We want a driverless tracked sprayer robot for vineyards: an air-blast mist blower that follows the rows by satellite and can be taken over by radio. Our customers are wine estates and spraying contractors on sloping ground, who buy through farm machinery dealers. They are short of drivers and don't want people near the spray. Dealers will service it with ordinary workshop tools. Plan on 150 a year. Price it in the middle of the market: solid, no luxury.

It has to fit narrow rows and a car trailer, so at most 1.3 m wide, 2.6 m long and 1.4 m high, and no more than 800 kg dry. Payload is 400 kg of spray mix and rinse water. Fully loaded it should press on the soil with no more than 35 kPa on average, clear 120 mm between the tracks, do at least 3.5 km/h, climb 15 degrees and turn on the spot at the row's end. Mist should reach the canopy 4 m away on each side. We spray at 20 bar, and the spray pipework must stand 40.

There is no mains power at the fields. It should spray for at least 2.5 hours between stops for energy, and be ready again within minutes. People must be able to mix, rinse and use a hand lance while the fan stands still. It lives in mud, dust, sun and pesticide, and gets hosed down. Guard the moving parts to ISO 13857. It must stop by itself for a person ahead, and anyone beside it must be able to stop it too. If it breaks down on a slope it must hold there, and we must be able to tow it out.

---

**What the slope and the soil ask**

1. **Loads.** I budget 670 kg dry, so the full robot is 1,070 kg, or 10.5 kN. Two 200 mm rubber tracks with 840 mm on the ground give 10.5 / (2 x 0.2 x 0.84) = 31 kPa. Tracks 150 mm wide would give 42.

2. **Sprocket torque.** Nine teeth at 60 mm pitch make a radius of 86 mm. With 11% rolling resistance, 15 degrees needs 10,500 x (0.259 + 0.106) x 0.086 / 2 = 165 Nm a side. Turning on the spot on level ground at 0.6 grip needs about 180.

**Where tank, engine and fan go**

3. **In a row: electrics, tank, engine bay, fan.** A tank on top of the bay would save length, but the bay's frame ends at 968 mm and the tank is 560 high: 1,528 mm, over the limit. Battery, diesel and rinse water lie low between the tracks.

4. **Diesel for the spraying, electricity for the tracks.** Fan, pump and travel take about 7.7 kW. From batteries at 85% that is 23 kWh for 2.5 hours, nearly five of the 4.8 kWh, 42 kg battery used here, and nowhere to charge them. A 15 kW air-cooled diesel refuels in minutes. It drives fan, pump and a 4 kW generator by belts. An electric fan would more than double the generator. Two electric track drives steer by their difference in speed.

**Tracks that shed mud and stones**

5. **Drives.** Each has a 48 V, 2.5 kW motor and a 25:1 planetary reducer: 190 Nm rated, 400 peak, at 120 rpm. Speed is 120 x 0.54 m = 65 m/min, or 3.9 km/h. The 16 Nm spring brake holds 400 Nm at the sprocket, where the slope asks 117; a latching lever frees it for towing. Six M10 screws clamp the sprocket by friction: 6 x 38 kN x 0.12 x 0.028 m = 770 Nm, so no key sees the reversals. A bearing on an outer arm supports the shaft's far end.

6. **Idler recoil.** Peak torque pulls the track with 4.65 kN, which puts 4.65 x (1 + cos 57°) = 7.2 kN on the idler. A die spring compressed by 27 mm at 269 N/mm gives 7.3 kN, so driving at the rated torque, which puts 3.4 on it, does not move it; at the peak, a spring 10% soft, as die springs may be, yields by 3 mm. A stone can push it back 15 mm. An M20 bolt and nut set the tension.

7. **Wheels.** Rollers, idlers and carrier wheels are turned C45 on sealed ball bearings, each behind a double-lip seal and a stainless cap that laps the hub. The track beams are bent 5 mm S235 with mud holes.

**Moving the air**

8. **Fan.** The rotor is 590 mm across with 6 mm of tip clearance and turns at 3,600 x 125 / 160 = 2,812 rpm. Eight blades at 28 degrees should move 19,000 m³/h for 4.9 kW, an estimate still to be tested. An aluminium cone turns the air outward through a 126 mm slot past twelve nozzles.

9. **Clutch.** The pump's belt runs from the clutch's free side, so mixing, rinsing and the lance work with the fan at rest.

10. **Engine load.** Fan 4.9, pump 40 L/min x 2 MPa / 0.85 = 1.6, generator 4 / 0.9 = 4.4 kW; with 4% belt loss, 11.4 of 15 kW. The engine is bolted down without rubber mounts, which would slacken its belts; the frame takes the vibration.

**Carrying and spraying the mix**

11. **Tank.** HDPE, rotationally moulded with 8 mm walls: 150 a year do not repay an injection or blow mould of this size. Six clamps hold it through screws that float, because it swells and shrinks.

12. **Spray line.** Of 40 L/min, the nozzles take about 26 and the agitator 9; the rest returns. The manifolds are 30 mm stainless box with 3 mm walls. At 4 MPa the 24 mm flat sees 4 x 24² / (2 x 3²) = 128 MPa of bending and 16 of tension, together 144, where 304 yields at 205.

**Stopping for people**

13. Two radars slow the robot to 0.25 m/s at 2 m and stop it at 0.7 m. From full speed, 0.2 s of delay and 0.6 grip take 0.32 m; downhill on 15 degrees, 0.40 m. A contact bumper backs them up, and two buttons stand on the hood's front, one toward each side. Any of these, or the radio, drops the contactor, closes the brakes and cuts the diesel's fuel.

**How it is made**

- Chassis: sawn S235 tube, mostly 40 x 40 x 3, with laser-cut plates, jig-welded and powder-coated. With half the payload on one cross member and jolts of 3 g, that member sees 6,000 x 970 / 8 / 4,860 = 150 MPa, of the 235 that S235 bears.
- Hood, screens and electrics box: 2 mm sheet, laser-cut and bent, without press tools.
- Nozzle plate: vacuum-formed ASA. Shroud: rotationally moulded HDPE.
- Fan blades: injection-moulded PA6-GF30; 1,200 alike a year carry a mould.
- Guards: bent wire, welded.
- Bought: engine, gearmotors, pump, generator, clutch, tracks, bearings, valves, nozzles, battery and controls.

**Cables and hoses**

- Power cables, signal leads and the trunk run under the deck and enter the front box through eleven glands. A filter fan of 100 m³/h carries off about 330 W at 10 K.
- Pressure hoses are 4 MPa spray hose. The filling hoses fall all the way, so they drain.

**Order of assembly and service**

1. Weld and coat the chassis.
2. Slide battery, small tanks and generator in from behind. The opening is 217 mm high and the battery 200, so they come out the same way with the spray tank in place, and are lowered between the frame and the fan's shroud.
3. Fit wheels, forks and drives.
4. Fit fan shaft, clutch, nozzle plate, cone, shroud, rotor and guard.
5. Mount engine and pump on slotted beds, lay on the belts and tension those of generator and fan.
6. Lower the tank, shim and bolt its clamps, then lower the bay frame. The pump's two jack bolts follow, and tension its belt.
7. Add hoses, screen, hood and front box, and wire them.
8. Run the idlers forward, lever the tracks on and tension them.

**Check against the brief**

- Size: met; 1,160 x 2,325 x 1,227 mm over dump lever, bumper and receiver, where 1,300 x 2,600 x 1,400 are allowed.
- Dry mass: 670 kg budgeted; the parts may add up to some 40 kg more. Met either way, with 800 allowed; to be weighed.
- Payload: met; about 375 L of mix and 23 L of water.
- Soil pressure: met, 31 kPa of 35, or 32 with those 40 kg more. Clearance: met, 137 mm under the leg plugs for the 120 asked.
- Speed: met, 3.9 km/h for 3.5. Slope: met, 165 of 190 Nm, or 171 with the heavier parts. Turning: to be tested; on the level it takes 180 of 190 Nm, or 187 with those 40 kg more, and on a slope it draws on the peak.
- Reach of 4 m: to be tested, with the fan's torque.
- 40 bar: to be tested on the whole line; the manifolds hold it by the sum above.
- Running time: 12 L x 10 kWh x 0.3 / 11.4 kW = 3.2 h; to be tested. Ready again within minutes: met, by filling in 12 L of diesel.
- Mixing, rinsing and lance without the fan: met.
- ISO 13857: met at the fan, with 12 mm slots 100 mm from the rotor and 8 mm slots about 44 mm from the blades. **Missed at the left of the bay, where the pump's pulley is open, and over the right track, where the generator's belt can be reached;** both need a screen. At the pump it must keep hands off the belts from the side where people work the valves, yet let hoses and jack bolts through; at the generator it must also shut the hole in the engine's bed through which the belt runs. Their shape and distances have to be worked out. The tracks' wheels run open too, as on other crawlers, and there the standard stays missed: the rollers run so close to the ground that a screen which kept hands off them would shut the mud in. A warning sign therefore stands on each side, on the front box's cover. That does not close the miss: the buyer has yet to be asked whether the wheels may run open behind signs.
- Workshop tools: met; spanners, hexagon keys and a hoist.
- Following the rows by satellite, and radio control: to be tested; both receivers are fitted.
- Mud, dust, sun, pesticide and hosing: to be tested.
- Stopping ahead, and by the buttons from beside: to be tested. **Missed behind and beside the tail:** nothing looks aft, though the tail swings out on every turn. Radars at the rear must stop the robot for anyone there as it turns or backs, but not for the vines along the row; their places, fields and wiring have to be worked out, and then tested in the fan's mist. With 0.1 s of delay, the bumper uses an estimated 30 of its 40 mm of overtravel, or 35 down 15 degrees, and only from 0.25 m/s.
- Holding: met, 400 Nm of brake against 117. Towing: met, backward; the levers free the tracks, and two 10 mm eyes welded to the rear legs take an A-shaped rigid towbar on 20 mm pins, which passes under the fan's shroud. The two lashing lugs alone, 4 mm plates made for hooks, would give such a bar no hold. Up 15 degrees the full robot pulls with 10,500 x (0.259 + 0.106) = 3.8 kN. With its whole weight of 10.5 kN on one eye, 15 degrees askew, the eye sees 10,100 / 380 + 2,700 x 30 / 633 = 155 MPa and the low rail between the legs (10,100 x 45 + 2,700 x 50) / 4,860 = 121, below the 235 of S235. The bar must be coupled before the levers are latched open, or the robot rolls away on a slope.
- Price: not costed; parts and labour at 150 a year have to be added up and set against what the market pays.
- Other trade-offs: the sump is in the middle of the floor, so steep slopes leave some mix behind: climbing 15 degrees, 0.38² x 0.27 / 2 x 1 m, or some 20 L. Whether estates can live with that is also a question for the buyer, still open. The plastic nozzle plate carries the manifolds; its screws bear on plastic, so they have a dry locking patch; liquid thread locker can crack ASA.

The model below still lacks the screens at the pump's pulley and the generator's belt, and the rear radars. I won't release it for building until all of them are in and the buyer has answered.

design.py (build123d, millimetres) builds the pieces and their assembly, and ends with product, the parts list, where each made piece names the folder of its shop programs. Its other words: bodies: what moves as one, the first standing still; joins: how the copies of a body hold; joints: a tree, each at 0 in the pose drawn; stops: copies that meet at the end of a range; couples: gears, screws, belts and cables; springs: their two ends; cables: drawn only; order: each copy with the way it comes from, and how far; show: about six seconds of the product at work; yearly: how many are made in a year; spec: the ratings, loads, sizes and flows of such a product; drives: what moves each axis; tools: tool points with their payload. Part 1 of 7:

FILE: design.py
"""Tracked air-blast vineyard sprayer robot. x to its right, y forward, z up; the origin lies on the ground between the tracks."""

import functools
import math
from itertools import product as grid

from build123d import *


SIDES = (-1, 1)
UP, DOWN, LEFT, RIGHT, FORE, AFT = (0, 0, 1), (0, 0, -1), (-1, 0, 0), (1, 0, 0), (0, 1, 0), (0, -1, 0)
CLEAR = {3: 3.4, 4: 4.5, 5: 5.5, 6: 6.6, 8: 9, 10: 11, 12: 13.5, 20: 22}  # clearance holes, ISO 273
PITCH = {3: 0.5, 4: 0.7, 5: 0.8, 6: 1, 8: 1.25, 10: 1.5, 12: 1.75, 20: 2.5}
G14, G14_PITCH, G12, G34, G12_PITCH, G1, G1_PITCH = 13.16, 1.337, 20.96, 26.44, 1.814, 33.25, 2.309  # pipe threads G1/4, G1/2, G3/4 and G1, ISO 228
INSERT = {6: (9, 13, 20), 8: (11, 15, 23)}  # closed-end rivet nuts: hole, head, length
INSERT_HEAD = 1.5
LEAD_IN = 1
SLIP = 0.03  # a keyed shaft or a pilot is so much under its bore
SEAT_GRIP, AXLE_PLAY, SEAT_FLOAT = 0.015, 0.01, 0.5  # wheel bearings, with C3 clearance: M7 seats, g6 axles; one seat is deeper, so that the pair is not braced

# Chassis
TUBE, TUBE_WALL, TUBE_R = 40, 3, 4
SLEEVE_D = 16  # sleeves keep the deck's rails from being crushed by their bolts
HEAD_HOLE = {5: 10, 8: 15}  # a socket screw's head passes through these
PLUG_HEAD, PLUG_L, PLUG_GRIP = 3, 12, 0.2  # plastic plugs close the open tubes
DECK_X, DECK_REAR, DECK_FRONT, DECK_Z = 525, -585, 830, 440
RAIL_X, RAIL_Z = DECK_X - TUBE / 2, DECK_Z - TUBE / 2
STATIONS = (370, -40, -275)  # cross members, legs and axle beams
SUMP_MEMBER_Y = 600  # a fourth cross member carries the floor ahead of the sump
LEG_X, LOW_Z, AXLE_BEAM_W = 295, 140, 60
LOW_TOP = LOW_Z + TUBE
FLOOR_T, TRAY_T, TRAY_X, TRAY_LIP, TRAY_FRONT = 3, 3, 274, 25, 400  # tank floor and belly tray
BEARER_X, HATCH_FLARE, HATCH_LAP = 270, 8, 11  # a hoist can lift the battery out between two bearers
TRAY_Z = LOW_TOP + TRAY_T
ARM_X, ARM_Z, ARM_END, PAD_H, PAD_L, PAD_Y, PAD_HOLE = 375, 365, -940, 20, 110, -915, 30
LASHING_Y, LASHING_T = -838, 4
TOW_T, TOW_OUT, TOW_HOLE = 10, 30, 21  # towing eyes: thickness, how far the hole is behind the leg, hole
BRACE_X = (60, 330)  # they carry the fan wall

# Bay cage and hood
POST_Y, POST_TOP, POST_W = (-40, -505), 928, 30
SILL_T, SILL_BOLTS = 4, 295
BAY_FRONT = POST_Y[0] + TUBE / 2
BAY_MID, BAY_L = (BAY_FRONT + DECK_REAR) / 2, BAY_FRONT - DECK_REAR
INNER_POST_X, MID_RAIL_Z = -330, 664
SHELF_T, SHELF_X, SHELF_END = 5, (-483, -353), -270
SHELF_Z = MID_RAIL_Z + TUBE / 2
HOOD_T, HOOD_FRONT, HOOD_REAR, HOOD_TOP_FRONT = 2, BAY_FRONT, -605, -85
HOOD_LOW, HOOD_EAVE, HOOD_TOP, HOOD_RIDGE_X = 925, 976, 1137, -325
HOOD_X = DECK_X + INSERT_HEAD + HOOD_T
HOOD_SCREW_Y, HOOD_SCREW_Z = (-40, -300, -560), POST_TOP + TUBE / 2
VENT_D, VENT_Y0, VENT_PITCH, VENT_COLUMNS, VENT_ROW, GABLE_PANEL = 33, -74, 48.4, 11, 53, 133
WEDGE_Y, WEDGE_FOOT, WEDGE_TOP, WEDGE_FLANGE = (-318, -402), 100, 236, 22  # sensor housing: its sides, and its ends up the slope
BRIDGE_X, BRIDGE_Y, BRIDGE_H, BRIDGE_T, BRIDGE_FOOT = (-225, 30), (-105, -295), 22, 3, 30
RECEIVER_AT, RECEIVER_W, RECEIVER_H = (-62, -195), 172, 68
LIGHT_AT, LIGHT_L, AERIAL_AT = (-195, -180), 145, (380, -560)
UNIT_SCREWS = 50  # screw spacing of receiver, light bar and junction box
STOP_X, STOP_Z = 345, 1061  # a stop button at each end of the gable, within reach from beside the bay
# A screen round the rear right post closes off belts and silencer; its 33 mm vents lie 190 mm from the pulleys, where ISO 13857 asks 120
SCREEN_END, SCREEN_TOP, SCREEN_GAP, SCREEN_FOOT, SCREEN_HEEL = -95, 922, 10, 32, 60
SCREEN_SCREW_Z, SCREEN_SCREW_X, SCREEN_FOOT_SCREW = (500, 870), (-50, 250), (120, -549)
# The exhaust blows upward inside a collar in the roof, and draws the bay's air through it, which keeps the collar cool
STACK_X, STACK_D, STACK_TOP, COLLAR_D, COLLAR_Z = 300, 48, 1145, 120, (1092, 1152)

# Tracks: 200 x 60 rubber track with steel inserts
TRACK_X, TRACK_W, TRACK_T, TRACK_PITCH, TRACK_CORD = 435, 200, 22, 60, 8
LUG_H, LUG_W, HORN_H, HORN_X, WINDOW_W, WINDOW_L = 15, 34, 22, (17, 31), 23, 38
SPROCKET_Y, SPROCKET_Z, SPROCKET_TEETH, SPROCKET_T, SPROCKET_TIP = 595, 262, 9, 20, 97
WHEEL_R = 78  # sprocket root and idler
ROLLER_R, ROLLER_Y = 60, [460 - 210 * k for k in range(5)]
ROLLER_Z = LUG_H + TRACK_T + ROLLER_R
IDLER_Y, IDLER_Z, IDLER_TAKE_UP, IDLER_TRAVEL = -449, 237, 30, 50  # a new track is taut here; the idler goes back for 47 mm of stretch and wear, and forward to let it off
CARRIER_Y, CARRIER_R, CARRIER_FOOT = 115, 55, (130, 100, 5)
BEAM_X, BEAM_T, BEAM_R, BEAM_TOP, BEAM_LOW, BEAM_REAR, BEAM_FRONT = 80, 5, 10, 205, 130, -480, 490
BEAM_IN = BEAM_X - BEAM_T
LOBE_W, LOBE_R, MUD_HOLE, MUD_HOLE_Z = 120, 24, 50, 152
ARM_HOLE_Y, ARM_HOLE_Z, ARM_HOLE = 490, 165, (60, 28)  # a like hole in the bearing arm
WASH_Y, WASH_HOLE, WASH_COVER, WASH_SCREWS = 375, 60, (110, 170, 3), (86, 146)  # a covered hole in the beam, to hose the mud out
B6205, B6206 = (25, 52, 15, 33.6), (30, 62, 16, 40.3)  # ball bearings: bore, outside, width, inner ring
ROLLER_HALF, ROLLER_WAIST, ROLLER_DISH, ROLLER_SEAT = 69, (34, 33), 96, 59
RIM_HALF, HUB_HALF, FORK_IN = 15, 31, 38
MUD_SEAL_W, MUD_SEAL_ROOM, MUD_SEAL_GRIP, CAP_LAP = 7, 8, (0.3, 0.1), 5  # before each wheel bearing: a double-lip seal, and a cap that laps the hub over a greased gap
WHEEL_SHIM = (40, 1, 13)  # a wheel goes in with 2 mm to spare, and a shim each side takes that up
FORK_T, FORK_LOW, FORK_TOP, YOKE_Y, YOKE_T, KEEPER = 8, 31, 37, -340, 12, (68, 60, 30.6, 20)
GUIDE_T, GUIDE_PLAY, BULKHEAD_Y, BULKHEAD_T, ADJUSTER_H, TIE_W = 4, 0.5, -90, 12, 18, 60  # the adjusting nut turns between two bulkheads
GUIDE_NOSE_R, GUIDE_NOSE_FLANK = 17, 40  # the guide's walls end in a nose round the slot, which passes between two horns as the track is levered on
# Die spring 63 x 152 to ISO 10243, 269 N/mm: its 7.3 kN of preload bear the 7.2 kN that the drive's peak puts on the idler; 11.3 kN at the stop
SPRING_D, SPRING_BORE, SPRING_FREE, SPRING_FITTED, SEAT_T = 62, 38.5, 152, 125, 6
RECOIL, RECOIL_STOP_D = 15, 36
AXLE_BOLT, AXLE_THREAD = 12, 28

# Track drives; z runs outward from the gearmotor's face
DRIVE_T, DRIVE_R, DRIVE_ROOT = 10, 72, 410
DRIVE_X = TRACK_X - BEAM_X - DRIVE_T
DRIVE_MID, DRIVE_OUT = TRACK_X - DRIVE_X, 2 * (BEAM_X + DRIVE_T)
SPIGOT_D, GEARMOTOR_PCD, GEAR_STAGE, OUTPUT_FACE, OUTPUT_FLANGE_T = 80, 110, 5, 33, 22
SHAFT_D, KEY_8 = 35, (8, 7, 4)  # keys to DIN 6885: width, height, depth in the shaft
KEY_L, KEY_PLAY = 50, 0.3
# Six M10 screws of class 10.9 clamp shaft, sprocket and hub on the reducer's flange: at 38 kN each, friction carries 770 N m against the peak of 400
HUB_D, HUB_PCD, HUB_BOLTS, HUB_THREAD, PILOT_L = 78, 56, 6, 20, 14
SHAFT_FLANGE, SHAFT_FLANGE_T, SHAFT_NECK = 74, 16, 38
UCF205 = dict(side=95, bolts=70, hole=12, flange=14, hub=27, mid=16, bore=25, seat=52, start=1.7, end=35.8, rim=33.7, grub=6, grub_z=30.8)
UCF207 = dict(side=117, bolts=92, hole=14, flange=16, hub=34, mid=19, bore=35, seat=72, start=1.5, end=44.4, rim=46.1, grub=8, grub_z=38.4)
GRUB_WAYS = (120, 240)

# Tank
TANK_REAR, TANK_WALL, TANK_R, TANK_BLEND = 20, 8, 45, 14
TANK_Z = DECK_Z + FLOOR_T
# Its outlines, TANK_R inside the skin, from the rear foot; a row of four is an arc through its first point to its second
TANK_SIDE = [(45, 45), (758, 45), (771, 170, 748, 305), (650, 372), (380, 412, 45, 424)]
TANK_END = [(-470, 45), (470, 45), (481, 170, 452, 440), (-452, 440), (-481, 170, -470, 45)]
TANK_CORNER = ((400, 20), (500, 140))
TANK_PLAN = [(-400, 20), *TANK_CORNER, (500, 758), (360, 790), (-360, 790), (-500, 758), (-500, 140)]
ROOF_SIDE = [(50, 300), (715, 300), (705, 358), (520, 455, 50, 506)]
ROOF_END = [(-420, 290), (420, 290), (420, 415), (384, 460), (310, 490), (0, 512, -310, 490), (-384, 460), (-420, 415)]
NECK_Y, NECK_D, NECK_TOP, FILLER_D, FILLER_PCD, FILLER_SCREWS = 235, 400, 560, 320, 350, 8
GASKET_FREE, GASKET_FITTED, TANK_INSERT = 3, 2, (16, 28, 20)  # the inserts' hole, flange and length
RIBS = [(690, 236, 560, 362), (568, 238, 400, 388), (438, 230, 266, 390), (298, 230, 196, 332)]  # y, z at each end
RIB_R, RIB_DEPTH = 30, 6
POCKET_W, POCKET_H, POCKET_DEPTH, POCKET_R = 150, 135, 20, 25
CLAMP_Y, CLAMP_X = (307, 650), 210
CLAMP_T, CLAMP_HEAD, CLAMP_STEM, CLAMP_Z, CLAMP_SCREWS, CLAMP_BOLTS = 8, (128, 42), 64, 543, 84, 32
# Each clamp is shimmed out to the tank as moulded (none to four shims: 6 mm each way; three at most behind the nose box), and presses a rubber pad on its pocket's floor.
# Shoulder screws hold the tank down, and float 7 mm each way in their slots and 4 mm along themselves, so that it can swell and shrink
CLAMP_SHIMS, CLAMP_SHIM_T, CLAMP_GAP, CLAMP_PAD, CLAMP_FLOAT, CLAMP_RISE = 2, 3, 9.5, (50, 38, 10), 7, 2
SHOULDER_SCREW = (10, 20, 13, 16, 7)  # ISO 7379: shoulder, its length, the M8 thread's length, head, its height
LEVEL_SPOTS = ((0.69, 535), (0.42, 840))  # sight tube elbows: how far along the rear left corner, height
TANK_PORTS = {"outlet": (-300, 520, 42), "return": (-250, 830, 32), "jet": (-376, 590, 27), "level": (-130, 520, 25)}  # x, z, hole
SUMP_Y, SUMP_FLOOR, SUMP_DEPTH, SUMP_DRAFT, SUMP_R, SUMP_ROOM = 485, (370, 120), 50, 15, 30, 30
DRAIN_XY, DRAIN_HOLE, DRAIN_COCK_AT, DRAIN_BRACKET_T = (50, 470), 36, (470, 810, 290), 6
DROP_Z = 475  # agitator and return discharge this high, just over the tank's floor
BADGE_D, BADGE_Z, BADGE_H = 140, 220, 5  # the round boss on the tank's nose

# Fan
FAN_Z, ARCH_Z = 700, 635
PEDESTAL_Y, PEDESTAL_X, PEDESTAL_T, PEDESTAL_TOP = -625, 80, 6, 775
PLATE_Y, PLATE_T, PLATE_X, PLATE_R, PLATE_LOW, PLATE_CORNER = -750, 4, 524, 544, 392, 98
PLATE_SKIRT, PLATE_BEAD, PLATE_BEAD_W, PLATE_HOLE, PLATE_RIB, RIB_START = 18, 11, 27, 200, 5, 378
PLATE_RIDGE, PLATE_HOLLOW, RIB_FLANK = 10, 11, 30  # the forming tool's radii, and the slope of its ribs
PLATE_FACE = PLATE_Y - PLATE_T
PLATE_SCREW_R, PLATE_SCREW_ANGLES = 440, (1, 27, 62, 81)
PLATE_WINDOWS, WINDOW_REACH, WINDOW_R = ((13, 66), (78, 42)), (330, 374), 12  # angle and width of each; from and to what radius
WALL_T, WALL_R = 6, 385  # steel wall behind the nozzle plate
NOZZLE_R, NOZZLE_STEP = 435, 17.5
NOZZLE_ANGLES = [-12.5 + NOZZLE_STEP * k for k in range(6)]  # above the horizontal, each side
MANIFOLD, MANIFOLD_WALL, MANIFOLD_ROUND, MANIFOLD_PORT, MANIFOLD_END, BOSS_L = 30, 3, 4, 7.5, 10.5, 20  # the wall bears the pump's 4 MPa
STAY_R, STAY_ANGLES, STAY_D, STAY_STUD, STAY_SPIGOT = 358, (-4, 31, 66), 20, 14, 16
CONE_T, CONE_R, CONE_PCD, CONE_SCREWS, CONE_DEPTH, CONE_NOSE = 2, 265, 500, 6, 160, 105
SHROUD_Y, SHROUD_DEPTH, SHROUD_WALL, SHROUD_R, SHROUD_TAPER, SHROUD_EDGE = -880, 200, 5, 460, 8, 14
SHROUD_FOOT = ARM_Z + TUBE / 2 + PAD_H + INSERT_HEAD
DUCT_R, DUCT_DRAFT, MOUTH_R, MOUTH_ROUND = 301, 2, 320, 15  # the duct is narrowest at the rotor, where its cores part
LIP_Z, LIP_R, LIP_T, LIP_REACH, LIP_CORNER = 850, 510, 36, 324, 118
SCOOP = [(650, 66), (566, 120)]  # radius about the lip's axis, depth
RECESS_STEP, RECESS_START, RECESS_W, RECESS_DEPTH, RECESS_FLANK = 18, 76, (36, 96), 7, 35
FLOOR_LINE, FLOOR_TAB_X, FLOOR_TAB_Z = [(486, 487), (466, 505), (270, 505), (135, 402)], (305, 360), 482
GUARD_SCREW_R, GUARD_SPOKES, SPOKE_D, SPOKE_GAP, SPOKE_END = 340, 12, 4, 10.4, 34
GUARD_WIRE, GUARD_R0, GUARD_PITCH, GUARD_TURNS, GUARD_DISC, GUARD_DISC_T = 3, 52, 15, 18, 90, 3
GRILLE_WIRE, GRILLE_R0, GRILLE_PITCH, GRILLE_TURNS, GRILLE_RING = 2.5, 137, 10.5, 18, (290, 2, 246)
ROTOR_Y, DRUM_D, DRUM_WALL, DRUM_L, DRUM_DISC_T = -956, 220, 4, 64, 6
FAN_BOSS_D, FAN_BOSS_L, FAN_SEAT_D = 60, 60, 30
BLADES, BLADE_ANGLE, BLADE_T, BLADE_TIP, BLADE_SKEW, BLADE_CAMBER = 8, 28, 5, 295, 50, 400  # the blades' angle sets the load on engine and belt; the rotor is balanced as a whole
LUG_T, BLADE_CLAMP_T, LUG_SIZE, BLADE_SCREWS = 5, 2, (56, 50), [(-15, 132), (15, 132), (0, 148)]
FAN_SHAFT_FRONT, FAN_SHAFT_REAR = -463, ROTOR_Y - DRUM_L / 2
GREASE_Z = 85  # above the fan's axis, the rear bearing's nipple is led out through the wall
WASHER_D, WASHER_T, M6_WASHER = 44, 5, (12, 1.6, 6.4)
M8_WASHER, M10_WASHER, LOCK_WASHER = (16, 1.6, 8.4), (20, 2, 10.5), (18.1, 2.2, 10.2)

# Engine, pump, generator and belts (XPA section)
ENGINE_AT, ENGINE_FEET, ENGINE_FOOT_T, CRANK_D = (270, -420, 625), [(x, y) for x in (-175, 175) for y in (25, 300)], 14, 25.4
BED_T, BED_X, SPACER_D, SPACER_H = 8, (42, 484), 40, 30  # the engine is bolted down hard, so that its belts stay taut
ENGINE_SLIDE, PUMP_SLIDE, GENERATOR_SLIDE = (-32, 20), (-20, 30), (-24, 33)  # in their slots, along x, x and z; the generator's belt has 22 mm of take-up and 31 for fitting, ISO 155
PUMP_AT, PUMP_FEET, PUMP_BASE_T, STUB_D = (-317, -488, 682), [(x, y) for x in (-78, 78) for y in (36, 124)], 40, 24
PUMP_BED_X, PUMP_BED_Y, PUMP_BED_Z, PUMP_BED_T, JACK_Y, JACK_T = (-462, -180), (-255, -580), 510, 5, (-340, -472), 8
GENERATOR_AT, GENERATOR_FEET, GENERATOR_FOOT, BRACKET_T = (150, -416, 287), [(y, z) for y in (25, 80) for z in (-50, 50)], 107, 6
GENERATOR_GUARD_X, GENERATOR_GUARD_Y, GENERATOR_GUARD_BOLTS = (26, 268), (-550, -505), [(70, -525), (225, -525)]  # shuts its belt off from the rear
GROOVE_PITCH, GROOVE_W, GROOVE_DEPTH, GROOVE_TOP, PULLEY_W = 15, 12.7, 14, 2.75, 35
FAN_BELT_Y, PUMP_BELT_Y, GENERATOR_BELT_Y = -482.5, -517.5, -442.5
ENGINE_PULLEY_D, FAN_PULLEY_D, PUMP_DRIVE_D, PUMP_PULLEY_D, CRANK_PULLEY_D, GENERATOR_PULLEY_D = 125, 160, 80, 280, 100, 118
CLUTCH_L, COIL_Y, COIL_TAB, COIL_POST_D, COIL_BOLTS = 115, -575, 4, 20, [(s * 35, -92) for s in SIDES]  # the fan's clutch

# Liquid side
FILTER_AT, FILTER_SCREWS, INLET_X, INLET_Y = (-455, -215, 592), (55, 90), 18, 88
REGULATOR_AT, REGULATOR_SCREWS = (-455, -90), (15, 65)
SUCTION_Z, HOSE_D, HOSE_BORE, HOSE_BEND, HOSE_GRIP = 465, 42, 32, 75, 30

# Stores on the belly tray: middle and size. They and the generator slide out aft, under the rear rail and the fan
BATTERY, RINSE_TANK, FUEL_TANK = ((0, 196), (480, 260, 200)), ((0, -100), (480, 280, 188)), ((-112, -425), (265, 270, 188))
# Water and diesel are filled ahead of the front right post, outside the bay; the necks lean outward, and their hoses fall all the way
NECK_XY, NECK_Z, NECK_LEAN, NECK_TURN, NECK_L, NECK_THREAD, NECK_BRACKET_T = (501, 20), (900, 720), 48, 24, 45, 40, 4
BREATHER_X = (-185, -215)  # each tank breathes through a valve on the front header, above both necks
STORE_SCREWS = {"Battery": (400, 140), "Rinse tank": (400, 240), "Fuel tank": (200, 180)}
PICK_UPS, PICK_UP_FOOT = {"Rinse tank": (20, 16), "Fuel tank": (8, 5)}, 11  # each tank is drawn through a dip tube: its outside and bore, and its foot above the tray

# Nose box
NOSE_X, NOSE_Y, NOSE_DEPTH, NOSE_Z, NOSE_T, NOSE_FLANGE = 500, 855, 180, (247, 543), 2, 30
NOSE_IN = NOSE_Y + NOSE_T
NOSE_SCREW_Y, NOSE_SCREW_Z = NOSE_Y + 18, (290, 500)
HANGER_T, HANGER_Y, HANGER_Z, HANGER_BOLT_X, HANGER_BOLT_Z = 5, 750, (320, 440), 472, (345, 415)
GLAND_Z, GLAND_HOLE, STOP_GLAND_HOLE = 365, 25, 16  # the stop circuit's thin lead takes a smaller gland than the rest
GLAND_X = dict(zip(("trunk", "left motor", "left signal", "battery plus", "battery minus", "right signal", "right motor", "starter plus", "starter minus", "generator", "stop"), range(-190, 305, 45)))
# Units on its rear wall: x, z, width, height, depth
UNITS = {"Left controller": (-110, 470, 170, 110, 60), "Right controller": (80, 470, 170, 110, 60), "Contactor": (235, 470, 80, 70, 65), "Converter": (-420, 497, 120, 60, 40), "Fuse block": (-277, 497, 150, 50, 35),
         "Fuse": (-110, 290, 120, 40, 35), "Rectifier": (80, 292, 160, 70, 55), "Safety relay": (262, 292, 190, 70, 45), "Radio": (412, 292, 90, 60, 30)}
STARTER_X, STARTER_SIZE, STRAP_Z, STRAP_FOOT, STRAP_W = -320, (190, 128, 170), 315, 26, 30
BOARD_AT, BOARD_SIZE, BOARD_HOLES, BOARD_T, BOARD_R, STANDOFF_H = (385, 470), (130, 90), (120, 80), 1.6, 3, 10
PANEL_Y, STUD_L, EAR = 140, 15, (16, 4)
RESET_X, OVERRIDE_X = 205, 265  # on its roof, beside the isolator
# On its cover: a filter fan and its outlet, whose 100 m3/h carry 330 W away at 10 K; two radars; a contact bumper
VENT_X, VENT_Z, VENT_SIDE, VENT_CUT, VENT_SCREWS = 380, 445, 160, 126, 142
RADAR_X, RADAR_Z, RADAR_SIZE, RADAR_SCREWS = 170, 400, (100, 70, 26), 70
BUMPER_Z, BUMPER_SIZE, BUMPER_RAIL_T, BUMPER_SCREWS, BUMPER_LEAD_X = 300, (900, 80, 80), 14, (-400, -135, 135, 400), 250
BUMPER_FLOAT = 1  # its screws stand in slots, which take up the scatter of the rail's holes
SEAL_GAP, SEAL_GRIP, SEAL_H, SEAL_LIP = 4, 1.8, 14, (4, 4)  # the cover squeezes the foam by 30%; its lip is stuck under the sheet's edge
JUNCTION_X, RELAY_X = -100, 20
SIGN_SIZE, SIGN_Y, SIGN_Z = (100, 150, 1), 960, 395  # warns of the tracks, on each side of the cover


# ---------------------------------------------------------------- helpers

ON_BASE = (Align.CENTER, Align.CENTER, Align.MIN)
CUT = Mode.SUBTRACT


def at(x, y, z, way=UP, across=None):
    """A place whose z points along way and whose x points across."""
    return Location(Plane((x, y, z), across or (FORE if abs(way[0]) > 0.9 else RIGHT if way[0] == 0 else Vector(way).cross(Vector(FORE if way[2] else UP))), way))


def polar(r, degrees):
    return r * math.cos(math.radians(degrees)), r * math.sin(math.radians(degrees))


def circle_of(pcd, count, start=0):
    return [polar(pcd / 2, start + 360 * k / count) for k in range(count)]


def corners(w, h):
    return [(a * w / 2, b * h / 2) for a, b in grid(SIDES, SIDES)]


def outline(points, plane=Plane.XY):
    """A sketch through (u, v) or (u, v, corner radius)."""
    with BuildSketch(plane) as sketch:
        Polygon(*[p[:2] for p in points], align=None)
        for u, v, r in (p for p in points if len(p) == 3):
            fillet(sketch.vertices().sort_by_distance((u, v, 0))[0], r)
    return sketch.sketch


def curved(rows, plane):
    """A sketch through points (u, v) and arcs (via u, via v, u, v)."""
    with BuildSketch(plane) as sketch:
        with BuildLine():
            for last, row in zip(rows, [*rows[1:], rows[0]]):
                if len(row) == 4:
                    ThreePointArc(last[-2:], row[:2], row[2:])
                elif last[-2:] != row:
                    Line(last[-2:], row)
        make_face()
    return sketch.sketch


def strip(points, t, r, plane):
    """The section of a bent sheet: one face follows the points, the metal lies to their left, and r is the inside radius."""
    ways = [(Vector(b) - Vector(a)).normalized() for a, b in zip(points, points[1:])]
    near, far = [], []
    for p, a, b in zip(points, [ways[0], *ways], [*ways, ways[-1]]):
        shift = Vector(-a.Y - b.Y, a.X + b.X) * (t / (1 + a.dot(b)))
        turn = a.cross(b).Z
        near.append((*p, r + t * (turn > 0)) if abs(turn) > 1e-6 else p)
        far.append((p[0] + shift.X, p[1] + shift.Y, *([r + t * (turn < 0)] if abs(turn) > 1e-6 else [])))
    return outline(near + far[::-1], plane)


def lathe(outside, inside=()):
    """Half the section of a round piece from rows (radius, z), both with z rising."""
    return outline([*outside, *(inside[::-1] or [(0, outside[-1][1]), (0, outside[0][1])])], Plane.XZ)


def both_ends(half):
    return [(r, -z) for r, z in half[::-1]] + half


def block(x, y, z, r=0, mode=Mode.ADD):
    """Adds a box between the given limits, with all its edges rounded to r."""
    box = Solid.make_box(*(abs(b - a) for a, b in (x, y, z)), Plane((min(x), min(y), min(z))))
    add(box.fillet(r, box.edges()) if r else box, mode=mode)


def rod(start, way, d, length, r=0, mode=Mode.ADD):
    """Adds a cylinder from start along way, with its rims rounded to r."""
    bar = Solid.make_cylinder(d / 2, length, Plane(start, z_dir=way))
    add(bar.fillet(r, bar.edges().filter_by(GeomType.CIRCLE)) if r else bar, mode=mode)


def bores(starts, way, d, length):
    add([Solid.make_cylinder(d / 2, length, Plane(p, z_dir=way)) for p in starts], mode=CUT)


def hexagon(flats, plane=Plane.XY):
    return outline(circle_of(flats / math.cos(math.pi / 6), 6), plane)


def tangents(wheels):
    """For a band anticlockwise round wheels (u, v, r): the direction from each wheel's middle to the run that leaves it, in degrees."""
    return [math.degrees(math.atan2(b[1] - a[1], b[0] - a[0]) - math.acos((a[2] - b[2]) / math.dist(a[:2], b[:2]))) for a, b in zip(wheels, [*wheels[1:], wheels[0]])]


def band(wheels, grow=0):
    """The rows of that band's outline, for curved()."""
    leave, rows = tangents(wheels), []
    for (u, v, r), a, b in zip(wheels, [leave[-1], *leave], leave):
        ends = [(u + (p := polar(r + grow, a + f * ((b - a) % 360)))[0], v + p[1]) for f in (0, 0.5, 1)]
        rows += [ends[0], (*ends[1], *ends[2])]
    return rows


# ---------------------------------------------------------------- tank

@functools.cache
def tank_cores():
    with BuildPart() as belly:
        extrude(curved(TANK_SIDE, Plane.YZ), DECK_X, both=True)
        extrude(curved(TANK_END, Plane.XZ), -DECK_FRONT, mode=Mode.INTERSECT)
        extrude(curved(TANK_PLAN, Plane.XY), NECK_TOP, mode=Mode.INTERSECT)
    with BuildPart() as roof:
        extrude(curved(ROOF_SIDE, Plane.YZ), DECK_X, both=True)
        extrude(curved(ROOF_END, Plane.XZ), -DECK_FRONT, mode=Mode.INTERSECT)
    return belly.part, roof.part


def tank_side_x(z):
    """Half the tank's width at a height above its foot."""
    arc = Edge.make_three_point_arc(TANK_END[1], TANK_END[2][:2], TANK_END[2][2:])
    return arc.arc_center.X + math.sqrt((arc.radius + TANK_R) ** 2 - (z - arc.arc_center.Y) ** 2)


# Each clamp lies on the deck rail's outer face, its z outward and its y up
CLAMP_AT = [at(s * DECK_X, y, RAIL_Z, (s, 0, 0), (0, s, 0)) for s in SIDES for y in CLAMP_Y] + [at(s * CLAMP_X, DECK_FRONT, RAIL_Z, FORE, LEFT) for s in SIDES]
TANK_AT = at(0, TANK_REAR, TANK_Z)
CLAMP_INSERT_AT = [p * Pos(s * CLAMP_SCREWS / 2, CLAMP_Z - RAIL_Z, -POCKET_DEPTH) for p in CLAMP_AT for s in SIDES]
CORNER_START, CORNER_END = (Vector(-x, TANK_REAR + y) for x, y in TANK_CORNER)
CORNER_WAY = Vector(UP).cross(CORNER_END - CORNER_START).normalized()
LEVEL_AT = [at(*(CORNER_START + (CORNER_END - CORNER_START) * f + CORNER_WAY * TANK_R + (0, 0, z)), CORNER_WAY, way) for (f, z), way in zip(LEVEL_SPOTS, (UP, DOWN))]
DRAIN_AT = at(*DRAIN_XY, TANK_Z - SUMP_DEPTH, DOWN)
NOSE_ARC = Edge.make_three_point_arc(*((0, *p) for p in (TANK_SIDE[1], TANK_SIDE[2][:2], TANK_SIDE[2][2:])))
BADGE_AT = Pos(0, NOSE_ARC.arc_center.Y + math.sqrt(NOSE_ARC.radius ** 2 - (BADGE_Z - NOSE_ARC.arc_center.Z) ** 2), BADGE_Z)
BADGE_WAY = (BADGE_AT.position - NOSE_ARC.arc_center).normalized()


@functools.cache
def tank_form(inset=0):
    """The tank's skin, or the face that lies inset inside it."""
    flank, hollow, ridge = inset * math.tan(math.pi / 8), TANK_BLEND + inset, TANK_BLEND - inset
    belly, roof = (core.solid().offset_3d(None, TANK_R - inset) for core in tank_cores())
    with BuildPart() as pocket:
        with BuildSketch(Plane.XY.offset(-POCKET_DEPTH - inset)):
            with Locations((0, TANK_Z - RAIL_Z)):
                RectangleRounded(POCKET_W + 2 * flank, 2 * (POCKET_H + flank), POCKET_R + flank)
        extrude(amount=2 * POCKET_DEPTH, taper=-45)
        fillet(pocket.edges().group_by(Axis.Z)[0], hollow)
    with BuildPart() as sump:
        shift = inset * math.tan(math.radians(45 - SUMP_DRAFT / 2))
        with BuildSketch(Plane.XY.offset(inset - SUMP_DEPTH)):
            with Locations((0, SUMP_Y - TANK_REAR)):
                RectangleRounded(*(size - 2 * shift for size in SUMP_FLOOR), SUMP_R - shift)
        extrude(amount=2 * SUMP_DEPTH, taper=-SUMP_DRAFT)
        fillet(sump.edges().group_by(Axis.Z)[0], ridge)
    with BuildPart() as form:
        add(belly)
        add(roof)
        fillet(form.edges(Select.NEW), hollow)
        rod((0, NECK_Y, NECK_TOP - 200), UP, NECK_D - 2 * inset, 200 - inset, r=ridge)
        fillet(form.edges(Select.NEW), hollow)
        add(sump.part)
        fillet(form.edges(Select.NEW), hollow)
        rod(BADGE_AT.position + BADGE_WAY * (TANK_R + BADGE_H - inset), -BADGE_WAY, BADGE_D - 2 * inset, 40, r=ridge)
        fillet(form.edges(Select.NEW), hollow)
        add([TANK_AT.inverse() * p * pocket.part for p in CLAMP_AT], mode=CUT)
        fillet(form.edges(Select.NEW), ridge)
        for s, (y0, z0, y1, z1) in grid(SIDES, RIBS):
            a, b = (Vector(s * (tank_side_x(z) + RIB_R - RIB_DEPTH), y, z) for y, z in ((y0, z0), (y1, z1)))
            r, run = RIB_R + inset, (b - a).length
            revolve(curved([(-r, 0), (run + r, 0), (run + polar(r, 45)[0], polar(r, 45)[1], run, r), (0, r), (*polar(r, 135), -r, 0)], Plane(a, b - a, (b - a).cross(Vector(s, 0, 0)))), Axis(a, b - a), mode=CUT)
            fillet(form.edges(Select.NEW), ridge)
    return form.part


def tank_holes():
    """Place, diameter: z of each place points out of the tank."""
    holes = [(p, TANK_INSERT[0]) for p in CLAMP_INSERT_AT] + [(p, 16) for p in LEVEL_AT] + [(at(x, TANK_REAR, z, AFT), d) for x, z, d in TANK_PORTS.values()] + [(DRAIN_AT, DRAIN_HOLE)]
    return [(TANK_AT.inverse() * p, d) for p, d in holes] + [(at(x, NECK_Y + y, NECK_TOP), 3) for x, y in circle_of(FILLER_PCD, FILLER_SCREWS)]


def make_tank():
    with BuildPart() as tank:
        add(tank_form())
        add(tank_form(TANK_WALL), mode=CUT)
        rod((0, NECK_Y, NECK_TOP - 2 * TANK_WALL), UP, FILLER_D, 3 * TANK_WALL, mode=CUT)
        add([p * Solid.make_cylinder(d / 2, 3 * TANK_WALL, Plane((0, 0, -2 * TANK_WALL))) for p, d in tank_holes()], mode=CUT)
    return tank.part


def make_tank_clamp():
    top, jog = CLAMP_Z - RAIL_Z + CLAMP_HEAD[1] / 2, CLAMP_GAP - POCKET_DEPTH - CLAMP_SHIMS * CLAMP_SHIM_T
    with BuildPart() as clamp:
        extrude(strip([(-TUBE / 2, 0), (TUBE, 0), (TUBE + 40, jog), (top - 2, jog)], CLAMP_T, CLAMP_T, Plane.YZ), CLAMP_STEM / 2, both=True)
        with BuildSketch(Plane.XY.offset(jog)):
            with Locations((0, CLAMP_Z - RAIL_Z)):
                RectangleRounded(*CLAMP_HEAD, 14)
        extrude(amount=CLAMP_T)
        slots([(s * CLAMP_SCREWS / 2, CLAMP_Z - RAIL_Z) for s in SIDES], (-CLAMP_FLOAT, CLAMP_FLOAT), CLEAR[10], jog, RIGHT)
        slots([(s * CLAMP_BOLTS / 2, 0) for s in SIDES], (-CLAMP_RISE, CLAMP_RISE), CLEAR[10], CLAMP_T, FORE)
    return clamp.part


def make_clamp_shim():
    half = TUBE / 2 - 2
    return plate(rectangle((-CLAMP_STEM / 2, CLAMP_STEM / 2), (-half, half)), CLAMP_SHIM_T, {CLEAR[10]: [(s * CLAMP_BOLTS / 2, 0) for s in SIDES]})


def make_clamp_pad():
    w, h, t = CLAMP_PAD
    return plate(rectangle((-w / 2, w / 2), (-h / 2, h / 2)), t)


def make_clamp_screw():
    """Its shoulder is tightened on the tank's insert, at z = 0."""
    d, length, thread, head, high = SHOULDER_SCREW
    with BuildPart() as screw:
        revolve(lathe([(4, -thread), (4, 0), (d / 2, 0), (d / 2, length), (head / 2, length), (head / 2, length + high - 0.7), (head / 2 - 0.7, length + high)]), Axis.Z)
        extrude(hexagon(5, Plane.XY.offset(length + high)), -4, mode=CUT)
    return screw.part


# ---------------------------------------------------------------- hood

SLOPE_RUN = Vector(HOOD_RIDGE_X + HOOD_X, 0, HOOD_TOP - HOOD_EAVE)
SLOPE_ANGLE = math.degrees(math.atan2(SLOPE_RUN.Z, SLOPE_RUN.X))
SLOPE_AT = Location(Plane((-HOOD_X, 0, HOOD_EAVE), SLOPE_RUN, SLOPE_RUN.cross(Vector(FORE))))  # x up the slope, z outward
HOOD_LINE = [(HOOD_X, HOOD_LOW), (HOOD_X, HOOD_TOP), (HOOD_RIDGE_X, HOOD_TOP), (-HOOD_X, HOOD_EAVE), (-HOOD_X, HOOD_LOW)]
WEDGE_SCREWS = [(u, WEDGE_Y[1] - WEDGE_FLANGE + 7) for u in (WEDGE_FOOT + 40, WEDGE_TOP - 20)]
WEDGE_MID = sum(WEDGE_Y) / 2
BRIDGE_SCREWS = [(x + s * (BRIDGE_FOOT - 10), y - t * 20) for x, s in zip(BRIDGE_X, SIDES) for y, t in zip(BRIDGE_Y, (1, -1))]
SILENCER_Y = 52  # from the engine's rear face
COLLAR_AT = (STACK_X + sum(ENGINE_SLIDE) / 2, ENGINE_AT[1] + SILENCER_Y)
VENT_Y = [VENT_Y0 - VENT_PITCH * k for k in range(VENT_COLUMNS)]
ROOF_VENTS = [(x, y) for x in range(-280, 500, VENT_ROW) for y in VENT_Y[1:]
              if math.dist((x, y), AERIAL_AT) > 45 and math.dist((x, y), COLLAR_AT) > COLLAR_D / 2 + VENT_D and all(math.dist((x, y), p) > 32 for p in BRIDGE_SCREWS)]


def make_hood():
    slope, bend = Plane(SLOPE_AT), 3
    vents = [(VENT_ROW * (row + 1), y) for row in range(4) for y in VENT_Y[row > 1:] if row == 0 or not WEDGE_Y[1] - 45 < y < WEDGE_Y[0] + 12]
    with BuildPart() as hood:
        extrude(strip(HOOD_LINE, HOOD_T, HOOD_T, Plane.XZ.offset(-HOOD_TOP_FRONT)), HOOD_TOP_FRONT - HOOD_REAR)
        # The lip, the slope and the right wall reach further forward than the roof
        extrude(strip([(-HOOD_X + polar(12, SLOPE_ANGLE)[0], HOOD_EAVE + polar(12, SLOPE_ANGLE)[1]), *HOOD_LINE[3:]], HOOD_T, HOOD_T, Plane.XZ.offset(-HOOD_FRONT)), HOOD_FRONT - HOOD_TOP_FRONT)
        extrude(outline([(12, HOOD_FRONT), (12, HOOD_TOP_FRONT), (SLOPE_RUN.length - bend, HOOD_TOP_FRONT)], slope), -HOOD_T)
        extrude(outline([(HOOD_FRONT, HOOD_LOW), (HOOD_FRONT, HOOD_EAVE), (HOOD_TOP_FRONT, HOOD_TOP - 3 * bend), (HOOD_TOP_FRONT, HOOD_LOW)], Plane.YZ.offset(HOOD_X)), -HOOD_T)
        for d, points in ((VENT_D, vents), (CLEAR[5], WEDGE_SCREWS), (20, [(WEDGE_FOOT + SENSOR_Z / polar(1, SLOPE_ANGLE)[1], WEDGE_MID)])):
            bores([slope.from_local_coords(p) for p in points], -slope.z_dir, d, HOOD_T)
        for d, points in ((VENT_D, ROOF_VENTS), (CLEAR[6], BRIDGE_SCREWS), (12.5, [AERIAL_AT]), (COLLAR_D + 0.1, [COLLAR_AT])):
            bores([(*p, HOOD_TOP) for p in points], DOWN, d, HOOD_T)
        bores([(-HOOD_X, y, HOOD_SCREW_Z) for y in HOOD_SCREW_Y], RIGHT, CLEAR[6], 2 * HOOD_X)
    return hood.part


def make_stack_collar():
    return disc(COLLAR_D, COLLAR_Z[1] - COLLAR_Z[0], COLLAR_D - 2 * HOOD_T)


SCREEN_Y, SCREEN_LOW = POST_Y[1] - TUBE / 2 - INSERT_HEAD - HOOD_T, DECK_Z + BED_T
SCREEN_VENTS = [(y, z) for y in VENT_Y[1:8] for z in range(545, 830, VENT_ROW)]


def make_belt_screen():
    """Its rear leg covers the engine's belts up to the clutch, and is slotted for the pump's, so that it draws out to the right."""
    rear, low = Plane.XZ.offset(-SCREEN_Y), SCREEN_LOW + 2 * HOOD_T
    pump_belt = [(0, FAN_Z, PUMP_DRIVE_D / 2), (*PUMP_AT[::2], PUMP_PULLEY_D / 2)]
    with BuildPart() as screen:
        extrude(strip([(SCREEN_END, SCREEN_Y), (HOOD_X, SCREEN_Y), (HOOD_X, BAY_FRONT)], HOOD_T, HOOD_T, Plane.XY.offset(low)), SCREEN_TOP - low)
        extrude(strip([(SCREEN_Y + HOOD_T, 2 * low - SCREEN_LOW), (SCREEN_Y + HOOD_T, SCREEN_LOW), (SCREEN_Y - SCREEN_FOOT, SCREEN_LOW)][::-1], HOOD_T, HOOD_T, Plane.YZ.offset(SCREEN_HEEL)), POST_IN - SCREEN_HEEL)
        extrude(outline([(SCREEN_END, low), (SCREEN_HEEL - 10, low), (SCREEN_END, FAN_Z - FAN_PULLEY_D + 30)], rear), -HOOD_T, mode=CUT)  # the hoses pass
        extrude(curved(band(pump_belt, SCREEN_GAP + 6), rear), -HOOD_T, mode=CUT)
        for d, points in ((VENT_D, SCREEN_VENTS), (CLEAR[6], list(grid(POST_Y, SCREEN_SCREW_Z)))):
            bores([(HOOD_X, *p) for p in points], LEFT, d, HOOD_T)
        bores([(x, SCREEN_Y, POST_TOP - TUBE / 2) for x in SCREEN_SCREW_X], FORE, CLEAR[6], HOOD_T)
        bores([(*SCREEN_FOOT_SCREW, SCREEN_LOW)], UP, CLEAR[6], HOOD_T)
    return screen.part

def make_hood_gable():
    x, top, low = HOOD_X - HOOD_T, HOOD_TOP - HOOD_T, HOOD_EAVE - 2
    inset = HOOD_T * math.tan(math.radians(SLOPE_ANGLE / 2))
    foot = HOOD_RIDGE_X + inset - (top - low) * SLOPE_RUN.X / SLOPE_RUN.Z
    with BuildPart() as gable:
        extrude(outline([(foot + 12, low), (x, low), (x, top, 3), (HOOD_RIDGE_X + inset, top, 3), (foot + 12, low + 12 * SLOPE_RUN.Z / SLOPE_RUN.X)]), HOOD_T)
        vents = [(u, STOP_Z + 46 * (1 - k), 0) for k in range(3) for u in (*range(GABLE_PANEL, 500, VENT_ROW), *range(-GABLE_PANEL, -300 - VENT_ROW * k, -VENT_ROW))]
        buttons = [(s * STOP_X, STOP_Z, 0) for s in SIDES]
        bores([p for p in vents if p not in buttons], UP, VENT_D, HOOD_T)
        bores(buttons, UP, STOP_HOLE, HOOD_T)
    return gable.part


WEDGE_W = WEDGE_Y[0] - WEDGE_Y[1]
WEDGE_DEPTH, WEDGE_H = polar(WEDGE_TOP - WEDGE_FOOT, SLOPE_ANGLE)
WEDGE_AT = at(*(SLOPE_AT * Pos(WEDGE_FOOT, WEDGE_MID, 0)).position)  # the foot of its outer face
SENSOR_Z = 42


def make_sensor_housing():
    """A wedge on the hood's slope: the outer face with its roof and its front cheek."""
    half, gap = WEDGE_W / 2, 2 * HOOD_T
    with BuildPart() as housing:
        extrude(strip([(WEDGE_DEPTH - 3, WEDGE_H), (0, WEDGE_H), (0, 2)], HOOD_T, HOOD_T, Plane.XZ.offset(gap - half)), WEDGE_W - gap - HOOD_T)
        extrude(strip([(WEDGE_DEPTH, half), (0, half), (0, 0)], HOOD_T, HOOD_T, Plane.XY.offset(10)), WEDGE_H - gap - 10)
        extrude(outline([(0, 0), (WEDGE_DEPTH, 0), (WEDGE_DEPTH, WEDGE_H)], Plane.XZ), half, both=True, mode=CUT)
        bores([(0, 0, SENSOR_Z)], RIGHT, 18.5, HOOD_T)
    return housing.part


def make_housing_cheek():
    """The wedge's rear cheek, with the flange that holds it on the slope."""
    inside, (high, along) = WEDGE_Y[1] + HOOD_T, polar(WEDGE_H, SLOPE_ANGLE)
    with BuildPart() as cheek:
        extrude(strip([(WEDGE_Y[1] - WEDGE_FLANGE - 3, 0), (inside, 0), (inside, high)], HOOD_T, HOOD_T, Plane.YZ.offset(WEDGE_FOOT + 8)), WEDGE_TOP - WEDGE_FOOT - 16)
        extrude(outline([(WEDGE_FOOT, 0), (WEDGE_TOP, 0), (WEDGE_FOOT + along, high, 2 * HOOD_T)], Plane.XZ.offset(-inside)), WEDGE_W, mode=Mode.INTERSECT)
        bores([(*p, 0) for p in WEDGE_SCREWS], UP, CLEAR[5], HOOD_T)
    return cheek.part


BRIDGE_TOP = HOOD_TOP + BRIDGE_H
ROOF_LEADS = [min(ROOF_VENTS, key=lambda vent: math.dist(vent, (x, y + 1))) for x, y in (RECEIVER_AT, LIGHT_AT)]  # their leads come up through a vent
ROOF_UNIT_SCREWS = [(x, y + s * UNIT_SCREWS) for x, y in (RECEIVER_AT, LIGHT_AT) for s in SIDES]


def make_receiver_bridge():
    (a, b), low = BRIDGE_X, BRIDGE_H - BRIDGE_T
    with BuildPart() as bridge:
        line = [(a - BRIDGE_FOOT, 0), (a + BRIDGE_T, 0), (a + BRIDGE_T, low), (b - BRIDGE_T, low), (b - BRIDGE_T, 0), (b + BRIDGE_FOOT, 0)]
        extrude(strip(line, BRIDGE_T, BRIDGE_T, Plane.XZ.offset(-BRIDGE_Y[0])), BRIDGE_Y[0] - BRIDGE_Y[1])
        for d, points in ((CLEAR[6], BRIDGE_SCREWS), (CLEAR[5], ROOF_UNIT_SCREWS), (16, ROOF_LEADS)):
            bores([(*p, 0) for p in points], UP, d, BRIDGE_H)
    return bridge.part


# ---------------------------------------------------------------- nozzle plate, shroud and guard; z points aft from the fan's axis, y up

def on_fan(y):
    return at(0, y, FAN_Z, AFT)


def each_side(r, angles):
    return [(s * polar(r, a)[0], polar(r, a)[1]) for s in SIDES for a in angles]


NOZZLE_TURNS = [180 - a for a in NOZZLE_ANGLES] + NOZZLE_ANGLES
STAY_POINTS = each_side(STAY_R, STAY_ANGLES)
CONE_POINTS = circle_of(CONE_PCD, CONE_SCREWS)
PLATE_POINTS = each_side(PLATE_SCREW_R, PLATE_SCREW_ANGLES)
WINDOW_TURNS = [(90 + s * (angle - 90), width) for s in SIDES for angle, width in PLATE_WINDOWS]
FLOOR_TAB_POINTS = [(s * x, FLOOR_TAB_Z - FAN_Z) for s in SIDES for x in FLOOR_TAB_X]


def plate_outline(grow, z):
    foot, spring = PLATE_LOW - FAN_Z, math.sqrt(PLATE_R ** 2 - PLATE_X ** 2) + ARCH_Z - FAN_Z
    with BuildSketch(Plane.XY.offset(z)) as sketch:
        with BuildLine():
            ThreePointArc((PLATE_X, spring), (0, ARCH_Z - FAN_Z + PLATE_R), (-PLATE_X, spring))
            Polyline((-PLATE_X, spring), (-PLATE_X, foot + PLATE_CORNER), (PLATE_CORNER - PLATE_X, foot), (PLATE_X - PLATE_CORNER, foot), (PLATE_X, foot + PLATE_CORNER), (PLATE_X, spring))
        make_face()
        fillet(sketch.vertices().group_by(Axis.Y)[-1], 400)
        fillet(sketch.vertices().filter_by_position(Axis.Y, foot - 1, foot + PLATE_CORNER + 1), 60)
        if grow:
            offset(amount=grow)
    return sketch.sketch


def plate_edge(angle):
    """How far the plate's rim is from the fan's axis."""
    x, z = polar(FAN_Z - ARCH_Z, angle)
    return min(math.sqrt(PLATE_R ** 2 - x * x) - z, PLATE_X / polar(1, angle)[0])


@functools.cache
def plate_form(grow=0, depth=PLATE_SKIRT):
    """The forming tool's face, or the face that lies grow above it: a bead round the rim, a rib between each two nozzles, a pad beyond each of the lower four a side."""
    flank, top, ridge, hollow = grow * math.tan(math.radians(RIB_FLANK / 2)), PLATE_BEAD + grow, PLATE_RIDGE + grow, PLATE_HOLLOW - grow
    ribs = [(a + NOZZLE_STEP / 2, RIB_START, 29) for a in NOZZLE_ANGLES[:-1]]
    pads = [(a, max(plate_edge(a) - 60, NOZZLE_R + 18), 58) for a in NOZZLE_ANGLES[:-2]]
    bosses = []
    for angle, start, width in ribs + pads:
        end = plate_edge(angle) - 6
        with BuildPart() as boss:
            with BuildSketch(Plane.XY.offset(grow)):
                with Locations(((start + end - flank) / 2, 0)):
                    RectangleRounded(end - start + flank, width + 2 * flank, 14 + flank)
            extrude(amount=PLATE_RIB, taper=90 - RIB_FLANK)
            fillet(boss.edges().group_by(Axis.Z)[-1], ridge)
        bosses += [Rot(0, 0, 90 + s * (angle - 90)) * boss.part for s in SIDES]
    with BuildPart() as dish:
        extrude(plate_outline(PLATE_BEAD + 2 - PLATE_BEAD_W - grow * math.tan(math.pi / 8), top + 2), -PLATE_BEAD - 2, taper=45)
        fillet(dish.edges().group_by(Axis.Z)[0], hollow + 3)
    with BuildPart() as form:
        extrude(plate_outline(grow + (depth - PLATE_SKIRT) * math.tan(math.radians(3)), -depth), depth + top, taper=3)
        fillet(form.edges().group_by(Axis.Z)[-1], ridge)
        add(dish.part, mode=CUT)
        fillet(form.edges(Select.NEW), ridge)
        add(bosses)
        fillet(form.edges(Select.NEW), hollow)
    return form.part


def plate_holes():
    return {14: [polar(NOZZLE_R, t) for t in NOZZLE_TURNS], STAY_SPIGOT + 0.5: STAY_POINTS, CLEAR[6]: CONE_POINTS + FLOOR_TAB_POINTS + PLATE_POINTS}


def make_nozzle_plate():
    with BuildPart() as plate:
        add(plate_form(PLATE_T))
        add(plate_form(0, PLATE_SKIRT + 1), mode=CUT)
        for d, points in {**plate_holes(), PLATE_HOLE: [(0, 0)]}.items():
            bores([(*p, -1) for p in points], UP, d, PLATE_T + 2)
        for turn, width in WINDOW_TURNS:
            extrude(Rot(0, 0, turn) * outline(rectangle(WINDOW_REACH, (-width / 2, width / 2), WINDOW_R)), PLATE_T, mode=CUT)
    return plate.part


SHROUD_LEAN, ARCH_Y, LIP_Y = math.tan(math.radians(SHROUD_TAPER)), ARCH_Z - FAN_Z, LIP_Z - FAN_Z


@functools.cache
def shroud_core():
    """What lies SHROUD_EDGE inside the skin: a tapered arch with a lip below, and square feet that are scooped away toward the lip."""
    e, deep, under = SHROUD_EDGE, LIP_REACH + 10, LIP_R + LIP_T - SHROUD_EDGE
    r, foot = SHROUD_R - e * math.hypot(1, SHROUD_LEAN), SHROUD_FOOT - FAN_Z + e
    arch, (toe, knee) = Plane((0, ARCH_Y, 0), RIGHT, AFT), SCOOP
    side = [(r, 0), (r - (deep - e) * SHROUD_LEAN, deep - e, LIP_CORNER - e)]
    with BuildSketch() as front:
        with Locations((0, foot)):
            Rectangle(2 * toe[0], 2 * toe[0], align=(Align.CENTER, Align.MIN))
        with Locations((0, LIP_Y)):
            Circle(under + 5)
        fillet([v for v in front.vertices() if abs(v.Y - foot) < 1 and abs(v.X) < r], 20 + e)
    with BuildPart() as recess:
        (a, b), run = (w / 2 for w in RECESS_W), SHROUD_DEPTH - RECESS_START
        extrude(outline([(-a, 0, 12), (a, 0, 12), (b, run), (-b, run)], Plane.XY.offset(-RECESS_DEPTH - e)), 2 * RECESS_DEPTH, taper=RECESS_FLANK - 90)
        fillet(recess.edges().group_by(Axis.Z)[0].sort_by(Axis.Y)[:-1], 4 + e)
    with BuildPart() as core:
        revolve(outline([(0, 0), side[0], side[1][:2], (0, deep - e)], arch), Axis(arch.origin, UP), 180)
        extrude(outline(side + [(-u, *rest) for u, *rest in side[::-1]], arch), SHROUD_R)
        revolve(outline([(0, e), (toe[0] - e, e), (toe[0] - e, toe[1] - e / 2), (knee[0] - e, knee[1] - e / 2, 60 + e), (under, SHROUD_DEPTH - 20, 150), (under, LIP_REACH - e), (LIP_R + e + 3, LIP_REACH - e),
                         (LIP_R + e, SHROUD_DEPTH - e, 8 + e), (0, SHROUD_DEPTH - e)], Plane((0, LIP_Y, 0), RIGHT, AFT)), Axis((0, LIP_Y, 0), UP), mode=Mode.INTERSECT)
        extrude(front.sketch, deep, mode=Mode.INTERSECT)
        seat = Location(Plane((SHROUD_R - RECESS_START * SHROUD_LEAN, 0, RECESS_START), FORE, (1, 0, SHROUD_LEAN)))
        add([Pos(0, ARCH_Y, 0) * Rot(0, 0, turn) * seat * recess.part for turn in range(0, 181, RECESS_STEP)], mode=CUT)
    return core.part.solid()


@functools.cache
def shroud_form(inset=0):
    """The shroud's skin, or the face that lies inset inside it."""
    face, throat = SHROUD_DEPTH - inset, SHROUD_Y - ROTOR_Y
    duct = [(DUCT_R + inset + abs(z - throat) * math.tan(math.radians(DUCT_DRAFT)), z, *[MOUTH_ROUND - inset] * (z != throat)) for z in (inset, throat, face)]
    with BuildPart() as form:
        add(shroud_core().offset_3d(None, SHROUD_EDGE - inset))
        revolve(outline([(0, -1), (MOUTH_R + 2, -1), (MOUTH_R + 2, inset), *duct, (MOUTH_R + 2, face), (MOUTH_R + 2, face + 1), (0, face + 1)], Plane.XZ), Axis.Z, mode=CUT)
    return form.part


SHROUD_AT = on_fan(SHROUD_Y)
GUARD_INSERT_AT = [SHROUD_AT * Pos(*p, SHROUD_DEPTH) for p in circle_of(2 * GUARD_SCREW_R, GUARD_SPOKES)]
GRILLE_AT = SHROUD_AT * at(0, 0, 0, DOWN) * Rot(0, 0, 180 / GUARD_SPOKES)
GRILLE_INSERT_AT = [GRILLE_AT * Pos(*p, 0) for p in circle_of(2 * GUARD_SCREW_R, GUARD_SPOKES)]
SHROUD_INSERT_AT = [SHROUD_AT * at(*p, 0, DOWN) for p in STAY_POINTS] + [at(s * ARM_X, PAD_Y, SHROUD_FOOT, DOWN) for s in SIDES]


def shroud_holes():
    return [(SHROUD_AT.inverse() * p, INSERT[m][0]) for m, places in ((6, GUARD_INSERT_AT + GRILLE_INSERT_AT), (8, SHROUD_INSERT_AT)) for p in places]


def make_shroud():
    with BuildPart() as shroud:
        add(shroud_form())
        add(shroud_form(SHROUD_WALL), mode=CUT)
        add([p * Solid.make_cylinder(d / 2, 2 * SHROUD_WALL + 1, Plane((0, 0, -2 * SHROUD_WALL))) for p, d in shroud_holes()], mode=CUT)
    return shroud.part


def make_outlet_floor():
    depth = PLATE_FACE - SHROUD_Y - 1
    line = [(-x, z - FAN_Z) for x, z in FLOOR_LINE] + [(x, z - FAN_Z) for x, z in FLOOR_LINE[::-1]]
    level, back = FLOOR_LINE[1][1] - FAN_Z, PLATE_BEAD + 1
    with BuildPart() as floor:
        extrude(strip(line[::-1], HOOD_T, HOOD_T, Plane.XY.offset(back)), depth - back)
        for s in SIDES:
            tab = Plane((s * sum(FLOOR_TAB_X) / 2, 0, 0), FORE, RIGHT)
            extrude(strip([(level - 36, 0), (level, 0), (level, 2 * back)], HOOD_T, HOOD_T, tab), 45, both=True)
        block((-FLOOR_LINE[2][0] - 20, FLOOR_LINE[2][0] + 20), (-FAN_Z, 0), (depth - GRILLE_Z - GRILLE_WIRE, depth), mode=CUT)  # the grille passes
        bores([(*p, 0) for p in FLOOR_TAB_POINTS], UP, CLEAR[6], HOOD_T)
    return floor.part
